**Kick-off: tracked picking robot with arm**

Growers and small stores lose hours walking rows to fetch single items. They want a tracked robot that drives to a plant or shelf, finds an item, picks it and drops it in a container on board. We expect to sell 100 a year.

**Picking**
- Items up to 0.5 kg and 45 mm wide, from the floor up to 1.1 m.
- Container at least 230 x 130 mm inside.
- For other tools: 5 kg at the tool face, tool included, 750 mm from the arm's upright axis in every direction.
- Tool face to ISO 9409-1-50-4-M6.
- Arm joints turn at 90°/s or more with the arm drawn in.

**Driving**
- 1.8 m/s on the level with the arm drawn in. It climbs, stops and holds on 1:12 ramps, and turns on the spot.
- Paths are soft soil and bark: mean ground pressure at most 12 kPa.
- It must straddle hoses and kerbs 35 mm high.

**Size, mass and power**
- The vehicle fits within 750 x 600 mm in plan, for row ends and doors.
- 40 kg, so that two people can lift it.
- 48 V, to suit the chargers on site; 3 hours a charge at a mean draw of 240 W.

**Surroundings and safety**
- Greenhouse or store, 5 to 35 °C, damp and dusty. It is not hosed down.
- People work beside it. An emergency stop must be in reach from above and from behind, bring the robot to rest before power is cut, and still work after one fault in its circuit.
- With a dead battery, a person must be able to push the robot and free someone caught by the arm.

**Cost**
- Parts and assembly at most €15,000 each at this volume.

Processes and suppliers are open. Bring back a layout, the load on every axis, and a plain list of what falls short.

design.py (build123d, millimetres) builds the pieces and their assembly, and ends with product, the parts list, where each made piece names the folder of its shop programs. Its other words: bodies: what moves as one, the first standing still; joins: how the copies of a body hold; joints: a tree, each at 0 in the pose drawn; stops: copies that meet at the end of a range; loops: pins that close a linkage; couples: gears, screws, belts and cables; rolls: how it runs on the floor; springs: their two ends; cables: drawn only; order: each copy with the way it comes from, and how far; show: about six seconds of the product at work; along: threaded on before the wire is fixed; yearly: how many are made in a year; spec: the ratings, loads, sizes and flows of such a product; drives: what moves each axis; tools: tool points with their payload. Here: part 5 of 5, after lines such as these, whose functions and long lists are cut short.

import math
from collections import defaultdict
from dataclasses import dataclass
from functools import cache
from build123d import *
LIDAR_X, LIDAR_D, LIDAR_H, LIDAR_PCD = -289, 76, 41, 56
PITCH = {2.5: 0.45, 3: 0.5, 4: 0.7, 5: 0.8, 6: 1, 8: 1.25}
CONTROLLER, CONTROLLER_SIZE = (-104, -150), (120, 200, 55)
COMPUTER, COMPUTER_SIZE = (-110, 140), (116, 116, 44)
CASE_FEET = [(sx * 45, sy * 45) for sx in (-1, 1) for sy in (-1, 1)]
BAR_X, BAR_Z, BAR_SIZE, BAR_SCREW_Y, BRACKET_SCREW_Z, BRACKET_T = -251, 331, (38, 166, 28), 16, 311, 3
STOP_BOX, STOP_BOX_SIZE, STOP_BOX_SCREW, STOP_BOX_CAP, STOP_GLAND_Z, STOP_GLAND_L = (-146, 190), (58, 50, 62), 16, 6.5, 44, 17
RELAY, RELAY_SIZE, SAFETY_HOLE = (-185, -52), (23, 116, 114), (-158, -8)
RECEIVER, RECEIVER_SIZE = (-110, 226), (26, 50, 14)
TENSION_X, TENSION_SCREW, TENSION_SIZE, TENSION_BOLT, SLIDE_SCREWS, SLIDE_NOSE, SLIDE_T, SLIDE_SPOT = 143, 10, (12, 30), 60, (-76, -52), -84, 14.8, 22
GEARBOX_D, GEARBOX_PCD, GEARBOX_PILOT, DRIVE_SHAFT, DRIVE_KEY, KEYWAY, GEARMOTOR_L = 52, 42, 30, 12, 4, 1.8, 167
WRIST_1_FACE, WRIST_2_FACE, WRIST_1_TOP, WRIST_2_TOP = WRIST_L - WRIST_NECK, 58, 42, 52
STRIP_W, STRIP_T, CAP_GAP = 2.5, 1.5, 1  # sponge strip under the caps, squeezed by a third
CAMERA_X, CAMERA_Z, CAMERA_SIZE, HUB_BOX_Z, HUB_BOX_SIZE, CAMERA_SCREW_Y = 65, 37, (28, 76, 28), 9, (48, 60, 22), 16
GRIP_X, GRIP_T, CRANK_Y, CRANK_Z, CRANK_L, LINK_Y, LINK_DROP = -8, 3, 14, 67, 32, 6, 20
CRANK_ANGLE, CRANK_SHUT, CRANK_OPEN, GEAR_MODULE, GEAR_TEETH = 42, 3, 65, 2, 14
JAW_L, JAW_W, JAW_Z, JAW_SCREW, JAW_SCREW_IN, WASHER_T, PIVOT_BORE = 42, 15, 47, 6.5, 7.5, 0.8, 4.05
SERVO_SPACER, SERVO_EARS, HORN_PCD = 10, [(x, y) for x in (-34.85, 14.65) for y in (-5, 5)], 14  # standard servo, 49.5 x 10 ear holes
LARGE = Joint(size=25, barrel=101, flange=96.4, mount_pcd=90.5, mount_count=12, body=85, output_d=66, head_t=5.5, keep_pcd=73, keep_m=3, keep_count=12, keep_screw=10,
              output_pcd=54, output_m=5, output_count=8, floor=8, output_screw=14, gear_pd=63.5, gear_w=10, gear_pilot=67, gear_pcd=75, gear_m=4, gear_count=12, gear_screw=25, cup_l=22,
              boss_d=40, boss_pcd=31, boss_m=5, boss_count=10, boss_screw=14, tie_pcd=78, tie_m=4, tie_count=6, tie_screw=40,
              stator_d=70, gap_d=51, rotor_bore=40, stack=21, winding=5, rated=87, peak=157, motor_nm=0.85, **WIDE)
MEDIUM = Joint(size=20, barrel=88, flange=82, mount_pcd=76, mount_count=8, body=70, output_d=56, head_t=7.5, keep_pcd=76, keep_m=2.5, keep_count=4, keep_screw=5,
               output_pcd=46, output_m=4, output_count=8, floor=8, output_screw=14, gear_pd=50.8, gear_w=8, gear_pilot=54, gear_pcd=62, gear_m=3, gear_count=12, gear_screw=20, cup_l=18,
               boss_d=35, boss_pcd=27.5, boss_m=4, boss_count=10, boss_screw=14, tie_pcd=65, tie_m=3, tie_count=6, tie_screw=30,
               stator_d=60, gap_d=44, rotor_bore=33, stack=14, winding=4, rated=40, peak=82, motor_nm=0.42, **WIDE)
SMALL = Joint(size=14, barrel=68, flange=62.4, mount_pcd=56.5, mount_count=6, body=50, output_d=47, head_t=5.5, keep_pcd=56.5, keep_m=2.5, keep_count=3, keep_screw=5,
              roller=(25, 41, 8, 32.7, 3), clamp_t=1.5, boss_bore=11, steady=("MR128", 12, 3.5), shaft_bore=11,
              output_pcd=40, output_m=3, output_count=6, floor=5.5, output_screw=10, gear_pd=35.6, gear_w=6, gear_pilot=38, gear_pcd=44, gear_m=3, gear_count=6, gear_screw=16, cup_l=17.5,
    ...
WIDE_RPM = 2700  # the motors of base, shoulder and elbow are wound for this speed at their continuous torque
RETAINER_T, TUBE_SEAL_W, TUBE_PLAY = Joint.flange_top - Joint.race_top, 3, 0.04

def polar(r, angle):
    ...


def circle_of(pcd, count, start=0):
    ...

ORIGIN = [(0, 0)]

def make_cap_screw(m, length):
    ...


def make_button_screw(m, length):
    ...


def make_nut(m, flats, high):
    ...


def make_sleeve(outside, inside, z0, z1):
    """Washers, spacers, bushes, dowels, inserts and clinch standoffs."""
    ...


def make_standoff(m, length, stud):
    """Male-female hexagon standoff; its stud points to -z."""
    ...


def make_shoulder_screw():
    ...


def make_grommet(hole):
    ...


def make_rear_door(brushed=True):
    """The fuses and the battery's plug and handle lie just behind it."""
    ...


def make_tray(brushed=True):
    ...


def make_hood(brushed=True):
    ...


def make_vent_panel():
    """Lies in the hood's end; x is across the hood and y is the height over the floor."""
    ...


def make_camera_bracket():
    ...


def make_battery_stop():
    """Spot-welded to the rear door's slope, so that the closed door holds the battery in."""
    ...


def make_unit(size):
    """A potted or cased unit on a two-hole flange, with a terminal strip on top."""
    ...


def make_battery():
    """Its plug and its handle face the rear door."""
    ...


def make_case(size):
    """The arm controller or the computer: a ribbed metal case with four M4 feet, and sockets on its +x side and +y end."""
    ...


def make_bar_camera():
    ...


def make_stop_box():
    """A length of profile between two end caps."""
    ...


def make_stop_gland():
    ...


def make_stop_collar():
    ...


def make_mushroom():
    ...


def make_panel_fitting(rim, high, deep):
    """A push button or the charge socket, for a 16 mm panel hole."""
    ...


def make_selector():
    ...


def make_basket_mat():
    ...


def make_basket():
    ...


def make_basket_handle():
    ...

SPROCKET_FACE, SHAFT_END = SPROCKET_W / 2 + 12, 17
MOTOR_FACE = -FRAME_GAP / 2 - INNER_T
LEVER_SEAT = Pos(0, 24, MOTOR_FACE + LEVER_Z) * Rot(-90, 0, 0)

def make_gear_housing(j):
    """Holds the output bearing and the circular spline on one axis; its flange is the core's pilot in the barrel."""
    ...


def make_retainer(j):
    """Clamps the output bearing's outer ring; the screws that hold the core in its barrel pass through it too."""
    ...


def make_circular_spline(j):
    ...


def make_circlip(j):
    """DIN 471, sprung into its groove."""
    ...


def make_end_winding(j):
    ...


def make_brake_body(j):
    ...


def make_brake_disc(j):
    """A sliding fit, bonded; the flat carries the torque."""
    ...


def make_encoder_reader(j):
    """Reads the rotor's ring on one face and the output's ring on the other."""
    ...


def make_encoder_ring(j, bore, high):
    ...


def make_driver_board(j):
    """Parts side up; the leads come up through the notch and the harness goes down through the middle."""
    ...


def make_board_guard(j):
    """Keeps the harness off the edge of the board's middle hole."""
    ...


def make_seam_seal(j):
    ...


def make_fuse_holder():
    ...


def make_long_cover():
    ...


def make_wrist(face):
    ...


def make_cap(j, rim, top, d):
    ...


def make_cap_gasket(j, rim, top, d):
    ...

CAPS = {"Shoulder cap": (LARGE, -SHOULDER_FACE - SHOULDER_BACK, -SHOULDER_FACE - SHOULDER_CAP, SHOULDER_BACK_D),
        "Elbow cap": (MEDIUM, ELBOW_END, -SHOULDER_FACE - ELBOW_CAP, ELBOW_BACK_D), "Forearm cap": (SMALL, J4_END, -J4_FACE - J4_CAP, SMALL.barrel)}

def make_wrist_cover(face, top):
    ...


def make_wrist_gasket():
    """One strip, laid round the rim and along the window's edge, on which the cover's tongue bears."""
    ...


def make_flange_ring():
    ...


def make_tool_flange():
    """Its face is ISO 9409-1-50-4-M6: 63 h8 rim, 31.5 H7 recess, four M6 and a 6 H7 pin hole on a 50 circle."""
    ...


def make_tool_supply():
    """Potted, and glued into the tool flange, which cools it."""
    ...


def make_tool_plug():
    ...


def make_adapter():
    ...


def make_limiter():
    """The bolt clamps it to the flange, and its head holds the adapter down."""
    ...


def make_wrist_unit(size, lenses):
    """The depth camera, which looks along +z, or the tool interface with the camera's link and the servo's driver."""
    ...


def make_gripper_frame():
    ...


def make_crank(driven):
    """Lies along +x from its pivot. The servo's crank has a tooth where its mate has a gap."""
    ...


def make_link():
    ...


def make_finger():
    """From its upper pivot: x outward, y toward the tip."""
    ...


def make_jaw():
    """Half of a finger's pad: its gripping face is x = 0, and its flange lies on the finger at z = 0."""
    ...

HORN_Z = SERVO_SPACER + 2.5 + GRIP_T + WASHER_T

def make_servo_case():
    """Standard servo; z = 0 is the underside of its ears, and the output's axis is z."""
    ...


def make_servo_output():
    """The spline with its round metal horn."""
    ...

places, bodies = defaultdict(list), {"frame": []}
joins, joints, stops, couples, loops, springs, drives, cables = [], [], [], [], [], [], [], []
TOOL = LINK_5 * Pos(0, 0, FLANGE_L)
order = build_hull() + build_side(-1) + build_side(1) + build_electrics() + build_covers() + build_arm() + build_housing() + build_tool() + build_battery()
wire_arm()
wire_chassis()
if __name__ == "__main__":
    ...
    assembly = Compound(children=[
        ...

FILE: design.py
        *[at * make_sleeve(SMALL.seal[0], SMALL.bearing[1], SMALL.front_z + 0.3, SMALL.case_z + 0.3) for at in places["Shaft seal 14"]],  # Shaft seal 14
        *[at * make_end_winding(SMALL) for at in places["Motor winding 14"]],  # Motor winding 14
        *[at * make_sleeve(SMALL.bearing[2] - 0.3, SMALL.bearing[2] - 4, SMALL.rear_z + 1, SMALL.rear_z + 1.5) for at in places["Wave washer 14"]],  # Wave washer 14
        *[at * make_gear_housing(SMALL) for at in places["Gear housing 14"]],  # Gear housing 14
        *[at * make_retainer(SMALL) for at in places["Bearing retainer 14"]],  # Bearing retainer 14
        *[at * make_cap_screw(3, 10) for at in places["Cap screw M3x10, thread lock"]],  # Cap screw M3x10, thread lock
        *[at * make_circular_spline(SMALL) for at in places["Circular spline 14"]],  # Circular spline 14
        *[at * make_cap_screw(3, 16) for at in places["Cap screw M3x16, thread lock"]],  # Cap screw M3x16, thread lock
        *[at * make_cap_screw(2.5, 25) for at in places["Cap screw M2.5x25, thread lock"]],  # Cap screw M2.5x25, thread lock
        *[at * make_circlip(SMALL) for at in places["Circlip 14"]],  # Circlip 14
        *[at * make_board_guard(SMALL) for at in places["Harness guard small"]],  # Harness guard small
        *[at * make_brake_body(SMALL) for at in places["Brake 14"]],  # Brake 14
        *[at * make_brake_disc(SMALL) for at in places["Brake disc 14"]],  # Brake disc 14
        *[at * make_encoder_ring(SMALL, SMALL.bearing[1] + 0.05, 2.5) for at in places["Rotor encoder ring 14"]],  # Rotor encoder ring 14
        *[at * make_encoder_reader(SMALL) for at in places["Encoder reader 14"]],  # Encoder reader 14
        *[at * make_cap_screw(2.5, 20) for at in places["Cap screw M2.5x20, thread lock"]],  # Cap screw M2.5x20, thread lock
        *[at * make_encoder_ring(SMALL, SMALL.tube[2] + 0.04, 1.8) for at in places["Output encoder ring 14"]],  # Output encoder ring 14
        *[at * make_standoff(2.5, 20, 4) for at in places["Standoff M2.5x20"]],  # Standoff M2.5x20
        *[at * make_driver_board(SMALL) for at in places["Joint driver board small"]],  # Joint driver board small
        *[at * make_standoff(2.5, 6, 6) for at in places["Standoff M2.5x6"]],  # Standoff M2.5x6
        *[at * make_cap(*CAPS["Forearm cap"]) for at in places["Forearm cap"]],  # Forearm cap
        *[at * make_cap_gasket(*CAPS["Forearm cap"]) for at in places["Forearm cap gasket"]],  # Forearm cap gasket
        *[at * make_cap_screw(2.5, 6) for at in places["Black cap screw M2.5x6"]],  # Black cap screw M2.5x6
        *[at * make_seam_seal(SMALL) for at in places["Seam seal 14"]],  # Seam seal 14
        *[at * make_cap_screw(4, 14) for at in places["Cap screw M4x14, thread lock"]],  # Cap screw M4x14, thread lock
        *[at * make_fuse_holder() for at in places["Wrist fuse"]],  # Wrist fuse
        *[at * make_long_cover() for at in places["Long cover"]],  # Long cover
        *[at * make_cap_screw(3, 10) for at in places["Black cap screw M3x10"]],  # Black cap screw M3x10
        *[at * make_wrist(WRIST_1_FACE) for at in places["Wrist 1 housing"]],  # Wrist 1 housing
        *[at * make_wrist_cover(WRIST_1_FACE, WRIST_1_TOP) for at in places["Wrist 1 cover"]],  # Wrist 1 cover
        *[at * make_wrist_gasket() for at in places["Wrist gasket"]],  # Wrist gasket
        *[at * make_wrist(WRIST_2_FACE) for at in places["Wrist 2 housing"]],  # Wrist 2 housing
        *[at * make_wrist_cover(WRIST_2_FACE, WRIST_2_TOP) for at in places["Wrist 2 cover"]],  # Wrist 2 cover
        *[at * make_flange_ring() for at in places["Flange ring"]],  # Flange ring
        *[at * make_tool_flange() for at in places["Tool flange"]],  # Tool flange
        *[at * make_tool_supply() for at in places["Tool supply"]],  # Tool supply
        *[at * make_tool_plug() for at in places["Tool plug"]],  # Tool plug
        *[at * make_tray() for at in places["Tray"]],  # Tray
        *[at * make_hood() for at in places["Hood"]],  # Hood
        *[at * make_case(CONTROLLER_SIZE) for at in places["Arm controller"]],  # Arm controller
        *[at * make_case(COMPUTER_SIZE) for at in places["Computer"]],  # Computer
        *[at * make_unit(RECEIVER_SIZE) for at in places["Radio receiver"]],  # Radio receiver
        *[at * make_unit(RELAY_SIZE) for at in places["Safety relay"]],  # Safety relay
        *[at * make_panel_fitting(18, 2.5, 24) for at in places["Reset button"]],  # Reset button
        *[at * make_panel_fitting(18, 2.5, 24) for at in places["Brake release button"]],  # Brake release button
        *[at * make_selector() for at in places["Brake selector"]],  # Brake selector
        *[at * make_vent_panel() for at in places["Vent panel"]],  # Vent panel
        *[at * make_grommet(16) for at in places["Grommet 16"]],  # Grommet 16
        *[at * make_stop_box() for at in places["Stop box"]],  # Stop box
        *[at * make_stop_collar() for at in places["Stop box collar"]],  # Stop box collar
        *[at * make_stop_gland() for at in places["Stop box gland"]],  # Stop box gland
        *[at * make_mushroom() for at in places["Stop box mushroom"]],  # Stop box mushroom
        *[at * make_button_screw(4, 8) for at in places["Button screw M4x8"]],  # Button screw M4x8
        *[at * make_camera_bracket() for at in places["Camera bracket"]],  # Camera bracket
        *[at * make_bar_camera() for at in places["Front camera"]],  # Front camera
        *[at * make_basket_mat() for at in places["Basket mat"]],  # Basket mat
        *[at * make_basket() for at in places["Basket"]],  # Basket
        *[at * make_basket_handle() for at in places["Basket handle"]],  # Basket handle
        *[at * make_button_screw(4, 8) for at in places["Black button screw M4x8, thread lock"]],  # Black button screw M4x8, thread lock
        *[at * make_adapter() for at in places["Tool adapter"]],  # Tool adapter
        *[at * make_sleeve(4, 3, -5, 0) for at in places["Insert M3"]],  # Insert M3
        *[at * make_limiter() for at in places["Compression limiter"]],  # Compression limiter
        *[at * make_cap_screw(6, 20) for at in places["Cap screw M6x20, thread lock"]],  # Cap screw M6x20, thread lock
        *[at * make_wrist_unit(CAMERA_SIZE, True) for at in places["Wrist camera"]],  # Wrist camera
        *[at * make_wrist_unit(HUB_BOX_SIZE, False) for at in places["Tool hub box"]],  # Tool hub box
        *[at * make_cap_screw(3, 16) for at in places["Black cap screw M3x16"]],  # Black cap screw M3x16
        *[at * make_servo_case() for at in places["Gripper servo case"]],  # Gripper servo case
        *[at * make_servo_output() for at in places["Gripper servo output"]],  # Gripper servo output
        *[at * make_gripper_frame() for at in places["Gripper frame"]],  # Gripper frame
        *[at * make_sleeve(5, 3.2, 0, SERVO_SPACER) for at in places["Servo spacer"]],  # Servo spacer
        *[at * make_cap_screw(3, 16) for at in places["Black cap screw M3x16, thread lock"]],  # Black cap screw M3x16, thread lock
        *[at * make_crank(True) for at in places["Servo crank"]],  # Servo crank
        *[at * make_sleeve(9, 4.3, 0, WASHER_T) for at in places["Nylon washer"]],  # Nylon washer
        *[at * make_link() for at in places["Gripper link"]],  # Gripper link
        *[at * make_shoulder_screw() for at in places["Shoulder screw, thread lock"]],  # Shoulder screw, thread lock
        *[at * make_button_screw(3, 6) for at in places["Black button screw M3x6, thread lock"]],  # Black button screw M3x6, thread lock
        *[at * make_jaw() for at in places["Jaw"]],  # Jaw
        *[at * make_finger() for at in places["Finger"]],  # Finger
        *[at * make_nut(3, 5.5, 4) for at in places["Locknut M3"]],  # Locknut M3
        *[at * make_crank(False) for at in places["Follower crank"]],  # Follower crank
        *[at * make_cap_screw(3, 8) for at in places["Black cap screw M3x8, thread lock"]],  # Black cap screw M3x8, thread lock
        *[at * make_rear_door() for at in places["Rear door"]],  # Rear door
        *[at * make_panel_fitting(19, 6, 14) for at in places["Charge socket"]],  # Charge socket
        *[at * make_battery() for at in places["Battery"]],  # Battery
        *[at * make_battery_stop() for at in places["Battery stop"]],  # Battery stop
    ])


def made(folder, material, finish, **more):
    return {"folder": folder, "material": material, "finish": finish, **more}


def bought(name, material, finish, grams, *threads):
    return {"bought": name, "material": material, "finish": finish, "grams": grams, **({"threads": sum(threads, [])} if threads else {})}


def tapped(points, m, z0, z1, male=False, pitch=None):
    return [{"male": male, "d": m, "pitch": pitch or PITCH[m], "from": [x, y, z0], "to": [x, y, z1]} for x, y in points]


def standoff(m, length, stud):
    return bought(f"male-female hexagon standoff M{m} x {length} + {stud}, brass", "brass", "brass", round(0.05 * m * length, 1),
                  tapped(ORIGIN, m, 0, -stud, True), tapped(ORIGIN, m, length, length - min(length - 1, 7)))


STEEL, BENDING, ALLOY, CASTING, NYLON = "steel DC01", "aluminium 5052-H32", "aluminium 6061-T6", "aluminium A356", "PA12"
BLACK, BLACK_ALLOY, WHITE, BLUE, GREY_BLUE = "#151517 paint", "#18181a anodised", "#f0efe9 paint", "#5f86ad paint", "#77839a plastic"
PLASTIC, TEMPERED = "black plastic", "alloy steel 42CrMo4"


def core_pieces(j):
    n, scale = j.size, {25: 0, 20: 1, 14: 2}[j.size]
    gear = f"strain wave reducer, hollow cup component set {n}, {'standard' if j is MEDIUM else 'high-torque'} series, {j.ratio} to 1, {j.rated} N m"
    motor = f"frameless torque motor {j.stator_d} x {j.stack}, bore {j.rotor_bore}, {j.motor_nm} N m, 48 V" + f", {WIDE_RPM} rpm" * (j is not SMALL)
    brake = f"spring-applied brake {j.brake_nm} N m, 48 V, thin, bore {j.bearing[1]}"
    encoder = f"dual magnetic encoder {j.brake_d}, incremental rotor ring, 19 bit absolute output ring, reader with non-volatile multi-turn counter"
    grams = lambda *by_size: by_size[scale]
    return {f"{name} {n}": piece for name, piece in {
        "Motor case": made(f"motor_case_{n}", ALLOY, "aluminium"),
        "Rotor shaft": made(f"rotor_shaft_{n}", "steel C45", "bright steel"),
        "Front flange": made(f"front_flange_{n}", ALLOY, "aluminium"),
        "Cable tube": made(f"cable_tube_{n}", "stainless steel 304", "stainless steel"),
        "Seam seal": made(f"seam_seal_{n}", "felt", "felt"),
        "Gear housing": made(f"gear_housing_{n}", "aluminium 7075-T6", "aluminium"),
        "Output hub": made(f"output_hub_{n}", TEMPERED, "blackened steel"),
        "Bearing retainer": made(f"bearing_retainer_{n}", TEMPERED, "blackened steel"),
        "Clamp plate": made(f"clamp_plate_{n}", TEMPERED, "blackened steel"),
        "Flexspline": bought(gear, "alloy steel", "bright steel", grams(84, 50, 18)),
        "Circular spline": bought(gear, "cast iron", "grey steel", grams(190, 110, 42)),
        "Wave generator": bought(gear, "bearing steel", "bright steel", grams(126, 66, 24)),
        "Motor stator": bought(motor, "laminated silicon steel", "steel", grams(187, 95, 38)),
        "Motor winding": bought(motor, "copper, potted", "copper", grams(51, 26, 7)),
        "Motor rotor": bought(motor, "steel ring with neodymium magnets", "nickel", grams(115, 62, 28)),
        "Brake": bought(brake, "steel", "blackened steel", grams(125, 125, 45)),
        "Brake disc": bought(brake, "steel", "steel", grams(28, 28, 10)),
        "Encoder reader": bought(encoder, "glass-epoxy board", "green", grams(8, 8, 4)),
        "Rotor encoder ring": bought(encoder, "stainless steel", "blackened steel", grams(12, 12, 5)),
        "Output encoder ring": bought(encoder, "stainless steel", "blackened steel", grams(16, 16, 6)),
        "Shaft seal": bought(f"shaft seal {j.bearing[1]} x {j.seal[0]} x {j.seal[1]}, NBR", "rubber NBR", "black rubber", grams(2, 2, 1)),
        "Wave washer": bought(f"wave spring washer for bearing {j.bearing[0]}", "spring steel", "blackened steel", 0.6),  # 1.5 high when free; drawn as it sits, flat
    }.items()}


def screw_pieces():
    norms = {"cap": "ISO4762", "button": "ISO7380", "countersunk": "ISO10642"}
    words = {name: name.partition(",")[0].split() for name in places if "screw M" in name}
    bright = ("Button screw", "Cap screw M5x10", "Cap screw M4x22")  # those of the chassis, which stand in the weather
    return {name: {"bought": f"{norms[w[-3].lower()]} {w[-1]}", "finish": "zinc steel" if name.startswith(bright) else "blackened steel"} for name, w in words.items()}


GEARMOTOR = "brushless planetary gear motor 52 mm, 48 V, 200 W, 6 to 1, 500 rpm, 3.6 N m, encoder, spring-applied brake 0.5 N m with hand release"
SERVO = "serial bus servo 40 x 20 with metal horn, 7.4 V, 3.5 N m stall"
STOP_STATION, STOP_BUTTON = "emergency stop station, 25 mm head, twist release, 2 NC", "emergency stop button 16 mm, 25 mm head, twist release, 2 NC"
STORAGE = "perforated storage basket 284 x 168 x 76"
WHEEL_BEARING = "flanged ball bearing F6800-2RS 10 x 19 x 5"
OUTPUT_BEARING = {"large": "crossed roller bearing 40 x 65 x 10, split outer ring, 10.6 kN, sealed", "small": "crossed roller bearing 25 x 41 x 8, split outer ring, 3.83 kN, sealed"}
CONNECTOR = {"large": "keyed latching wire-to-wire connector, plug and socket, 2 x 20 A and 6 signal contacts", "small": "keyed latching wire-to-wire connector, plug and socket, 2 x 10 A and 6 signal contacts"}
SPONGE = f"self-adhesive closed-cell EPDM sponge strip {STRIP_W} x {STRIP_T}"

product = {
    "name": "Tracked picking robot with six-axis arm",
    "yearly": 100,
    "pieces": {
        "Hull tub": made("hull_tub", STEEL, BLACK), "Front plate": made("front_plate", STEEL, BLACK), "Rear door": made("rear_door", STEEL, BLACK),
        "Door angle": made("door_angle", STEEL, BLACK), "Wall stiffener": made("wall_stiffener", STEEL, BLACK), "Battery stop": made("battery_stop", STEEL, BLACK),
        "Hatch": made("hatch", BENDING, BLACK), "Basket mat": made("basket_mat", "rubber EPDM", "black rubber"),
        "Cross member": made("cross_member", "mild steel S235", BLACK), "Battery tray": made("battery_tray", STEEL, BLACK),
        "Deck": made("deck", BENDING, BLACK), "Nose cover": made("nose_cover", BENDING, BLACK), "Fender": made("fender", BENDING, BLACK),
        "Riser": made("riser", ALLOY, BLACK_ALLOY), "Arm plate": made("arm_plate", ALLOY, BLACK_ALLOY), "Console": made("console", BENDING, "aluminium"),
        "Tray": made("tray", BENDING, BLACK), "Hood": made("hood", BENDING, BLACK), "Vent panel": made("vent_panel", BENDING, BLACK),
        "Camera bracket": made("camera_bracket", BENDING, BLACK), "Battery strap": made("battery_strap", BENDING, "aluminium"),
        "Battery pad": made("battery_pad", "foam", "black rubber"), "Electrics panel": made("electrics_panel", BENDING, "aluminium"),
        "Control board": made("control_board", "FR4", "green"),
        "Outer side plate": made("outer_side_plate", ALLOY, BLACK_ALLOY), "Inner side plate left": made("inner_side_plate_left", ALLOY, BLACK_ALLOY),
        "Inner side plate right": made("inner_side_plate_right", ALLOY, BLACK_ALLOY), "Post": made("post", "aluminium 7075-T6", BLACK_ALLOY),
        "Swing arm": made("swing_arm", ALLOY, BLACK_ALLOY), "Spring seat": made("spring_seat", ALLOY, BLACK_ALLOY),
        "Suspension spring": made("suspension_spring", "spring steel", "blackened steel"), "Axle": made("axle", "stainless steel 303", "stainless steel"),
        "Bearing spacer": made("bearing_spacer", "stainless steel 303", "stainless steel"), "Wheel hub": made("wheel_hub", ALLOY, "aluminium"), "Road wheel": made("road_wheel", "acetal (POM)", "#1c1c1e plastic"), "Idler": made("idler", "acetal (POM)", "#1c1c1e plastic"),
        "Idler slide": made("idler_slide", ALLOY, BLACK_ALLOY), "Tension block": made("tension_block", ALLOY, BLACK_ALLOY),
        "Sprocket": made("sprocket", ALLOY, BLACK_ALLOY), "Sprocket hub": made("sprocket_hub", ALLOY, BLACK_ALLOY),
        "Base": made("base", CASTING, WHITE), "Base hub": made("base_hub", ALLOY, "aluminium"), "Base band": made("base_band", "silicone", "#77839a rubber"),
        "Shoulder housing": made("shoulder_housing", CASTING, WHITE), "Upper arm shell": made("upper_arm_shell", CASTING, WHITE), "Forearm": made("forearm", CASTING, WHITE),
        "Wrist 1 housing": made("wrist_1_housing", CASTING, WHITE), "Wrist 2 housing": made("wrist_2_housing", CASTING, WHITE),
        "Long cover": made("long_cover", "ABS", "#5f86ad plastic"), "Shoulder cap": made("shoulder_cap", NYLON, BLUE), "Elbow cap": made("elbow_cap", NYLON, BLUE),
        "Forearm cap": made("forearm_cap", NYLON, BLUE), "Wrist 1 cover": made("wrist_1_cover", NYLON, BLUE), "Wrist 2 cover": made("wrist_2_cover", NYLON, BLUE),
        "Shoulder collar": made("shoulder_collar", NYLON, WHITE), "Flange ring": made("flange_ring", NYLON, GREY_BLUE), "Tool flange": made("tool_flange", ALLOY, "aluminium"),
        "Joint driver board large": made("joint_driver_board_large", "FR4", "green"), "Joint driver board small": made("joint_driver_board_small", "FR4", "green"),
        "Tool adapter": made("tool_adapter", NYLON, "#f2f2f6 plastic"), "Gripper frame": made("gripper_frame", BENDING, "aluminium"),
        "Servo crank": made("servo_crank", ALLOY, "aluminium"), "Follower crank": made("follower_crank", ALLOY, "aluminium"),
        "Gripper link": made("gripper_link", BENDING, "aluminium"), "Finger": made("finger", BENDING, "aluminium"), "Jaw": made("jaw", BENDING, "aluminium"),
        **core_pieces(LARGE), **core_pieces(MEDIUM), **core_pieces(SMALL), **screw_pieces(),
        **{f"Bearing {n} {which} ring": {"bought": f"BEARING {n}"} for n in ("6805", "6802") for which in ("inner", "outer")},
        **{f"Output bearing {which} ring {size}": bought(OUTPUT_BEARING[size], "bearing steel", "bright steel", grams)
           for size, which, grams in (("large", "inner", 66), ("large", "outer", 90), ("small", "inner", 21), ("small", "outer", 29))},
        **{f"Bearing {j.steady[0]} {which} ring": bought(f"ball bearing {j.steady[0]}-2RS {j.tube[0]} x {j.steady[1]} x {j.steady[2]}", "bearing steel", "bright steel", grams)
           for j, which, grams in ((LARGE, "inner", 1.4), (LARGE, "outer", 2.4), (SMALL, "inner", 0.4), (SMALL, "outer", 0.7))},
        **{f"Tube seal {size}": bought(f"shaft seal {j.tube[0]} x {j.steady[1]} x {TUBE_SEAL_W}, NBR", "rubber NBR", "black rubber", grams) for j, size, grams in ((LARGE, "large", 1), (SMALL, "small", 0.4))},
        **{f"Harness connector {size}": bought(CONNECTOR[size], "PA6-GF30", PLASTIC, grams) for size, grams in (("large", 4), ("small", 2))},
        "Wrist fuse": bought("in-line fuse holder with low-profile mini blade fuse 7.5 A, 58 V", "PA6", PLASTIC, 5),
        **{f"{cap} gasket": bought(f"{SPONGE}, {math.pi * (d - STRIP_W):.0f} long", "foam", "black rubber", 0.2) for cap, (*_, d) in CAPS.items()},
        "Wrist gasket": bought(f"{SPONGE}, 320 long", "foam", "black rubber", 0.2),
        "Standoff M3x23": standoff(3, 23, 5), "Standoff M2.5x20": standoff(2.5, 20, 4), "Standoff M3x6": standoff(3, 6, 6), "Standoff M2.5x6": standoff(2.5, 6, 6),
        "Clinch nut M3": {"bought": "CLINCH M3"}, "Clinch nut M4": {"bought": "CLINCH M4"}, "Insert M3": {"bought": "INSERT M3x5"},
        "Clinch standoff M4x10": {"bought": "STANDOFF M4x10"}, "Clinch standoff M4x12": {"bought": "STANDOFF M4x12"},
        "Dowel pin 3x8": {"bought": "ISO2338 3x8"}, "Dowel pin 6x16": {"bought": "ISO2338 6x16"}, "Locknut M3": {"bought": "ISO10511 M3"},
        "Tension bolt": {"bought": f"ISO4017 M6x{TENSION_BOLT}", "finish": "zinc steel"}, "Tension locknut": {"bought": "ISO4032 M6"}, "Nylon washer": {"bought": "NYLON M4"}, "Cable gland": {"bought": "GLAND M16"},
        "Circlip 14": bought("shaft circlip DIN 471 14 x 1, groove 13.4 x 1.1", "spring steel", "blackened steel", 0.65),
        "Circlip 24": bought("shaft circlip DIN 471 24 x 1.2, groove 22.9 x 1.3", "spring steel", "blackened steel", 1.8),
        "Harness guard small": bought("nylon flanged bush for an 8 mm hole", "PA6", "white plastic", 0.1), "Harness guard large": bought("nylon flanged bush for a 13 mm hole", "PA6", "white plastic", 0.1),
        "Shoulder screw, thread lock": bought("shoulder screw 4 x 4, M3, 12.9", "alloy steel", "blackened steel", 1.2, tapped(ORIGIN, 3, -4, -7, True)),
        "Servo spacer": bought("aluminium spacer 3.2 x 5 x 10", "aluminium", "aluminium", 0.3),
        "Lead bush": bought("nylon insulating bush 3 x 4.2 x 5", "PA6", "white plastic", 0.1), "Compression limiter": bought("headed compression limiter M6, 10 x 9, head 14 x 1", "steel", "zinc steel", 4),
        "Shaft end washer": bought("large washer 4.3 x 20 x 1.5", "steel", "blackened steel", 3.5),
        "Lid shim": bought("shim rings DIN 988 6 x 12, 0.1 to 1 thick as needed", "stainless steel", "stainless steel", 0.5),
        "Panel nut M16": bought("panel nut M16 x 1", "brass", "nickel", 3, tapped(ORIGIN, 16, 0, 3, pitch=1)),
        "Panel nut M22": bought("panel nut M22 x 1", "brass", "nickel", 5, tapped(ORIGIN, 22, 0, 3, pitch=1)),
        "Grommet 16": bought("rubber grommet for a 16 mm hole", "rubber EPDM", "black rubber", 1.2), "Grommet 26": bought("rubber grommet for a 26 mm hole", "rubber EPDM", "black rubber", 2),
        "Pivot bush": bought("polymer plain bearing 10 x 12 x 14.6", "acetal (POM)", PLASTIC, 0.7),
        "Wheel bearing outer ring": bought(WHEEL_BEARING, "bearing steel", "bright steel", 4), "Wheel bearing inner ring": bought(WHEEL_BEARING, "bearing steel", "bright steel", 2),
        "Track": bought("corded rubber track belt 80 wide, 20 mm pitch, 66 links", "rubber NR", "black rubber", 1100),
        "Track gearmotor case": bought(GEARMOTOR, "steel", "blackened steel", 1600, tapped(circle_of(GEARBOX_PCD, 4, 45), 4, MOTOR_FACE, MOTOR_FACE - 10),
                                       [{"male": False, "d": 5, "pitch": PITCH[5], "from": list(LEVER_SEAT.position), "to": list((LEVER_SEAT * Pos(0, 0, -8)).position)}]),
        "Track brake lever": bought("screw-in hand release lever M5 x 50 for the gear motor's brake", "steel", "zinc steel", 24, tapped(ORIGIN, 5, 0, -6, True)),
        "Deck gasket": made("deck_gasket", "foam", "black rubber"), "Grommet 60": bought("rubber grommet for a 60 mm hole, bore 56", "rubber EPDM", "black rubber", 4),
        "Lever plug": bought("rubber blanking plug with knob for a 50 mm hole", "rubber EPDM", "black rubber", 9),
        "Safety relay": bought("safety relay 24 V, two channels, monitored reset with feedback loop, 2 instant contacts and 2 that open after 1.5 s", "PC", PLASTIC, 235),
        "Reset button": bought("momentary push button 16 mm, 1 NO, 60 V 2 A", "stainless steel", "blackened steel", 16, tapped(ORIGIN, 16, -1, -12, True, 1)),
        "Brake release button": bought("momentary push button 16 mm, 2 NO, 60 V 2 A", "stainless steel", "blackened steel", 16, tapped(ORIGIN, 16, -1, -12, True, 1)),
        "Brake selector": bought("coded rotary switch 16 mm, 6 positions, 24 V", "PA6-GF30", PLASTIC, 12, tapped(ORIGIN, 16, -1, -12, True, 1)),
        "Track gearmotor shaft": bought(GEARMOTOR, "steel", "bright steel", 55, tapped(ORIGIN, 4, SHAFT_END, SHAFT_END - 11)),
        "Battery": bought("lithium-ion battery 48 V 17.5 Ah with handle, plug, protection board and thermistor", "ABS", "#1f4f9c plastic", 3900),
        "Track driver": bought("two-channel brushless motor driver 48 V, 2 x 15 A, CAN, ramp-stop input, two safe-torque-off inputs, two brake outputs", "aluminium", BLACK_ALLOY, 300),
        "Converter 24 V": bought("DC-DC converter 48 V to 24 V, 5 A", "aluminium", "aluminium", 190),
        "Converter 5 V": bought("DC-DC converter 48 V to 5 V, 5 A", "aluminium", "aluminium", 70),
        "Contactor": bought("two-pole DC contactor 2 x 40 A, 24 V coil, with precharge, mirror contact and a 2 A make contact", "PA6-GF30", PLASTIC, 220),
        "Fuse block": bought("covered five-way blade fuse block with minus bar, 30 A, 15 A, 7.5 A, 5 A and 2 A fuses, 58 V", "PA6-GF30", PLASTIC, 70),
        "Charge diode": bought("blocking diode module 100 V, 10 A", "aluminium", BLACK_ALLOY, 20),
        "Brake chopper": bought("brake chopper 56 V with 50 W resistor", "aluminium", "aluminium", 80),
        "Radio receiver": bought("radio control receiver 2.4 GHz, SBUS, 5 V", "ABS", PLASTIC, 15),
        "Arm controller": bought("robot arm controller 48 V DC, 24 V logic, CAN, Ethernet with a 100BASE-T1 port, two-channel stop and enable inputs, brake release inputs, braking resistor", "aluminium", "#d5d7da paint", 1300, tapped(CASE_FEET, 4, 0, 8)),
        "Computer": bought("embedded computer 24 V 25 W", "aluminium", BLACK_ALLOY, 520, tapped(CASE_FEET, 4, 0, 8)),
        "Lidar": bought("360 degree lidar scanner, 5 V, USB", "ABS", PLASTIC, 190, tapped(circle_of(LIDAR_PCD, 4, 45), 3, 0, 6)),
        "Front camera": bought("bar depth camera, 5 V, USB", "ABS", PLASTIC, 230, tapped([(0, s * BAR_SCREW_Y) for s in (-1, 1)], 4, 0, 8)),
        "Wrist camera": bought("wrist depth camera, 5 V, USB", "ABS", PLASTIC, 70),
        "Tool hub box": bought("tool interface 24 V, CAN: USB camera server with 100BASE-T1 Ethernet, serial bus servo driver 7.4 V 3 A", "ABS", PLASTIC, 50),
        "Tool supply": bought("potted DC-DC module 48 V to 24 V, 1.5 A, current-limited", "epoxy", PLASTIC, 5),
        "Tool plug": bought("circular connector M8, 8 pins, 30 V 1.5 A, socket with its plug", "brass", PLASTIC, 9, tapped(ORIGIN, 8, 0, -8, True, 1)),
        "Stop box": bought(STOP_STATION, "PC", "#7c7e82 plastic", 110, tapped([(s * STOP_BOX_SCREW, 0) for s in (-1, 1)], 4, 0, 8)),
        "Stop box collar": bought(STOP_STATION, "PC", "#e0a820 plastic", 4), "Stop box mushroom": bought(STOP_STATION, "PC", "#b81c2c plastic", 5),
        "Stop box gland": bought(STOP_STATION, "PA6", "#e4e4e0 plastic", 3),
        "Rear stop button": bought(STOP_BUTTON, "stainless steel", "stainless steel", 25, tapped(ORIGIN, 16, -1, -12, True, 1)),
        "Rear stop mushroom": bought(STOP_BUTTON, "aluminium", "#a81c24 paint", 6),
        "Charge gauge": bought("battery charge display 5 V, serial, 22 mm panel hole", "ABS", "#2a2626 plastic", 22, tapped(ORIGIN, 22, -1, -12, True, 1)),
        "Power button": bought("latching push switch 16 mm, two poles, 60 V 5 A", "stainless steel", "stainless steel", 16, tapped(ORIGIN, 16, -1, -12, True, 1)),
        "Charge socket": bought("circular connector GX16 socket with female contacts, 2 pins, 7 A", "zinc", "nickel", 12, tapped(ORIGIN, 16, -1, -12, True, 1)),
        "Basket": bought(STORAGE, "PP", "#f4f4ee plastic", 150), "Basket handle": bought(STORAGE, "PP", "#a9a5a3 plastic", 7),
        "Gripper servo case": bought(SERVO, "PA6-GF30", PLASTIC, 58),
        "Gripper servo output": bought(SERVO, "aluminium", "aluminium", 4, tapped(circle_of(HORN_PCD, 2, 90), 3, HORN_Z, HORN_Z - 3)),
    },
    "bodies": bodies, "joins": joins, "joints": joints, "stops": stops, "loops": loops, "couples": couples, "springs": springs, "drives": drives, "order": order,

    # Rails
    #   48 V battery, 17.5 Ah, on a plug: to the top of the fuse block behind the rear door (6 mm2 red and black leads), which feeds five ways.
    #   Track rail, 30 A fuse: first pole of the contactor, track driver (2 x 15 A), brake chopper (takes the braking energy above 56 V).
    #   Arm rail, 15 A fuse (16 A peak, 4 A mean): second pole of the contactor, arm controller, coiled cable on a plug, then a trunk through the hollow shafts,
    #   with a connector between each two joints: 1.5 mm2 to the elbow, and 0.75 mm2 behind the wrist fuse (7.5 A; 6 A peak, 1.5 A mean).
    #   Each driver board hangs on a spur, 20 mm of 0.5 mm2, and has its own fuse at the plug: 7 A on the large ones, 3 A on the small.
    #   Brake rail, 2 A fuse (0.9 A): the contactor's make contact or, beside it, the brake release button; arm controller, coiled cable, grey lead;
    #   the six driver boards' logic and brakes. It feeds no bridge.
    #   Logic feed, 5 A fuse: first pole of the power button, both converters (1 mm2). With the button off they are dead, and the contactor is open.
    #   Charge way, 7.5 A fuse: from the charge socket (1 mm2) through the blocking diode, so that the socket is dead without a charger.
    #   24 V, 5 A from its converter: control board, safety relay, contactor coil, computer and the arm controller's logic, which stays up through a stop.
    #   5 V, 5 A from its converter: the computer's USB sockets.
    #   24 V, 1.5 A from the module in the tool flange: tool plug.    7.4 V, 3 A from the tool interface: servo.
    # Drives and inputs
    #   Track motors with their brakes and encoders: track driver, one 6 mm cable each; it takes CAN from the control board.
    #   Each of the six joints: motor (red lead, 3 x 0.5 mm2 on the large ones) and brake (black lead) on its own driver board's bridge and brake output, both encoders (grey lead)
    #   on the same board; CAN (grey lead) from board to board and on to the tool plug.
    #   Gripper servo: tool interface, red lead and black twin (return and bus).    Tool interface: tool plug, blue lead (24 V and CAN).
    #   Wrist camera: tool interface, white lead; its frames (640 x 480 depth, 15 a second, 74 Mbit/s) go by the thin black lead, the tool plug, the blue pair in the arm
    #   and the coiled cable to the arm controller's Ethernet switch.
    #   Lidar and front camera: computer, USB.    Computer: Ethernet to the arm controller, CAN to the control board.    Radio receiver: control board, SBUS and 5 V.
    #   Both stop buttons lie in the safety relay's two channels, by way of the control board. A stop is of category 1: the instant contacts open the stop inputs of track driver
    #   and arm controller, which ramp down in 1.1 s (0.19 g from full speed) and 0.4 s; after 1.5 s the delayed contacts open both torque-off inputs, both enables and
    #   the contactor's coil, and the eight brakes fall in on a robot that stands. Either channel alone does all this.
    #   The relay stays out until the reset button is pressed and let go. That button's loop runs through the contactor's mirror contact, so a welded pole bars the reset.
    #   To free a person, the brake release button is held: its second pole and the brake selector go to the arm controller, and the chosen joint's board lifts its brake
    #   and shorts its motor, so that the link sinks slowly. With a flat battery the charger feeds it. Each track's brake has a latching hand lever under a plug in the nose cover.
    #   Second pole of the power button, and charge gauge: control board.    No fans.
    "cables": cables,
    # Load chart, tool included, which arm controller and track driver keep as their limits. Reach is the flange's, from the base's axis; to the sides it is full.
    # A row allows the tracks' speed or the joints', or a share of each. If the power fails and all brakes fall in at once, the stop then gives at most half the energy
    # that tips the robot over an end road wheel, with 2 degrees taken off for the springs. Drawn in, it has 24 degrees against the track brakes' 19, and lifts no wheel.
    #                                                                                  level floor            ramp to 1:12
    #   5 kg drawn in: 0 to 150 mm ahead, 250 aside, 600 over the floor                2 m/s, 100 deg/s       1 m/s, 100 deg/s
    #   1 kg (the gripper with its load): ahead, and to 250 mm to the rear             0.45 m/s, 65 deg/s     0.3 m/s, 45 deg/s
    #   5 kg to 500 mm ahead and 250 to the rear, 3 kg to 700 and 400, 1 kg anywhere   0.3 m/s, 25 deg/s      0.15 m/s, 15 deg/s
    #   5 kg to 750 mm ahead and 500 to the rear, 3 kg to 700 rear, 2 kg anywhere      0.1 m/s, 10 deg/s      barred
    "tools": [{"on": "Tool flange-1", "at": list(TOOL.position), "payload_kg": 5},
              {"on": "Gripper frame-1", "at": list((TOOL * Pos(GRIP_X, 0, CRANK_Z + polar(CRANK_L, CRANK_ANGLE)[0] + JAW_Z)).position), "payload_kg": 0.5}],
    # the road wheels run on the track, which lies between them and the floor
    "rolls": {"along": [-1, 0, 0], "driven_by": "left road wheel 1",
              "wheels": [[f"{word} road wheel {k + 1}", f"Road wheel-{8 * n + 2 * k + 1}", f"Road wheel-{8 * n + 2 * k + 2}"] for n, word in enumerate(("left", "right")) for k in (0, 3)]},
    "spec": {"grams": 40000, "volts": 48, "watts": 240, "run_hours": 3},
    "show": [{"move": {"left sprocket": -360, "right sprocket": -360, "base": 16, "shoulder": 20, "elbow": -10, "wrist 1": -17, "flange": 60, "gripper": 22}, "seconds": 1.4},
             {"move": {"shoulder": 39, "elbow": -3, "wrist 1": -43}, "seconds": 0.7},
             {"move": {"gripper": -25}, "seconds": 0.4},
             {"move": {"base": 18, "shoulder": -3, "elbow": -24, "wrist 1": 19, "wrist 2": 25}, "seconds": 1.1},
             {"move": {"base": 21, "shoulder": -62, "elbow": 52, "wrist 1": 3, "wrist 2": 0, "flange": 0}, "seconds": 1.4},
             {"move": {"gripper": 15}, "seconds": 0.4},
             {"move": {"base": 0, "shoulder": 0, "elbow": 0, "wrist 1": 0, "gripper": 0}, "seconds": 1.2}],
}
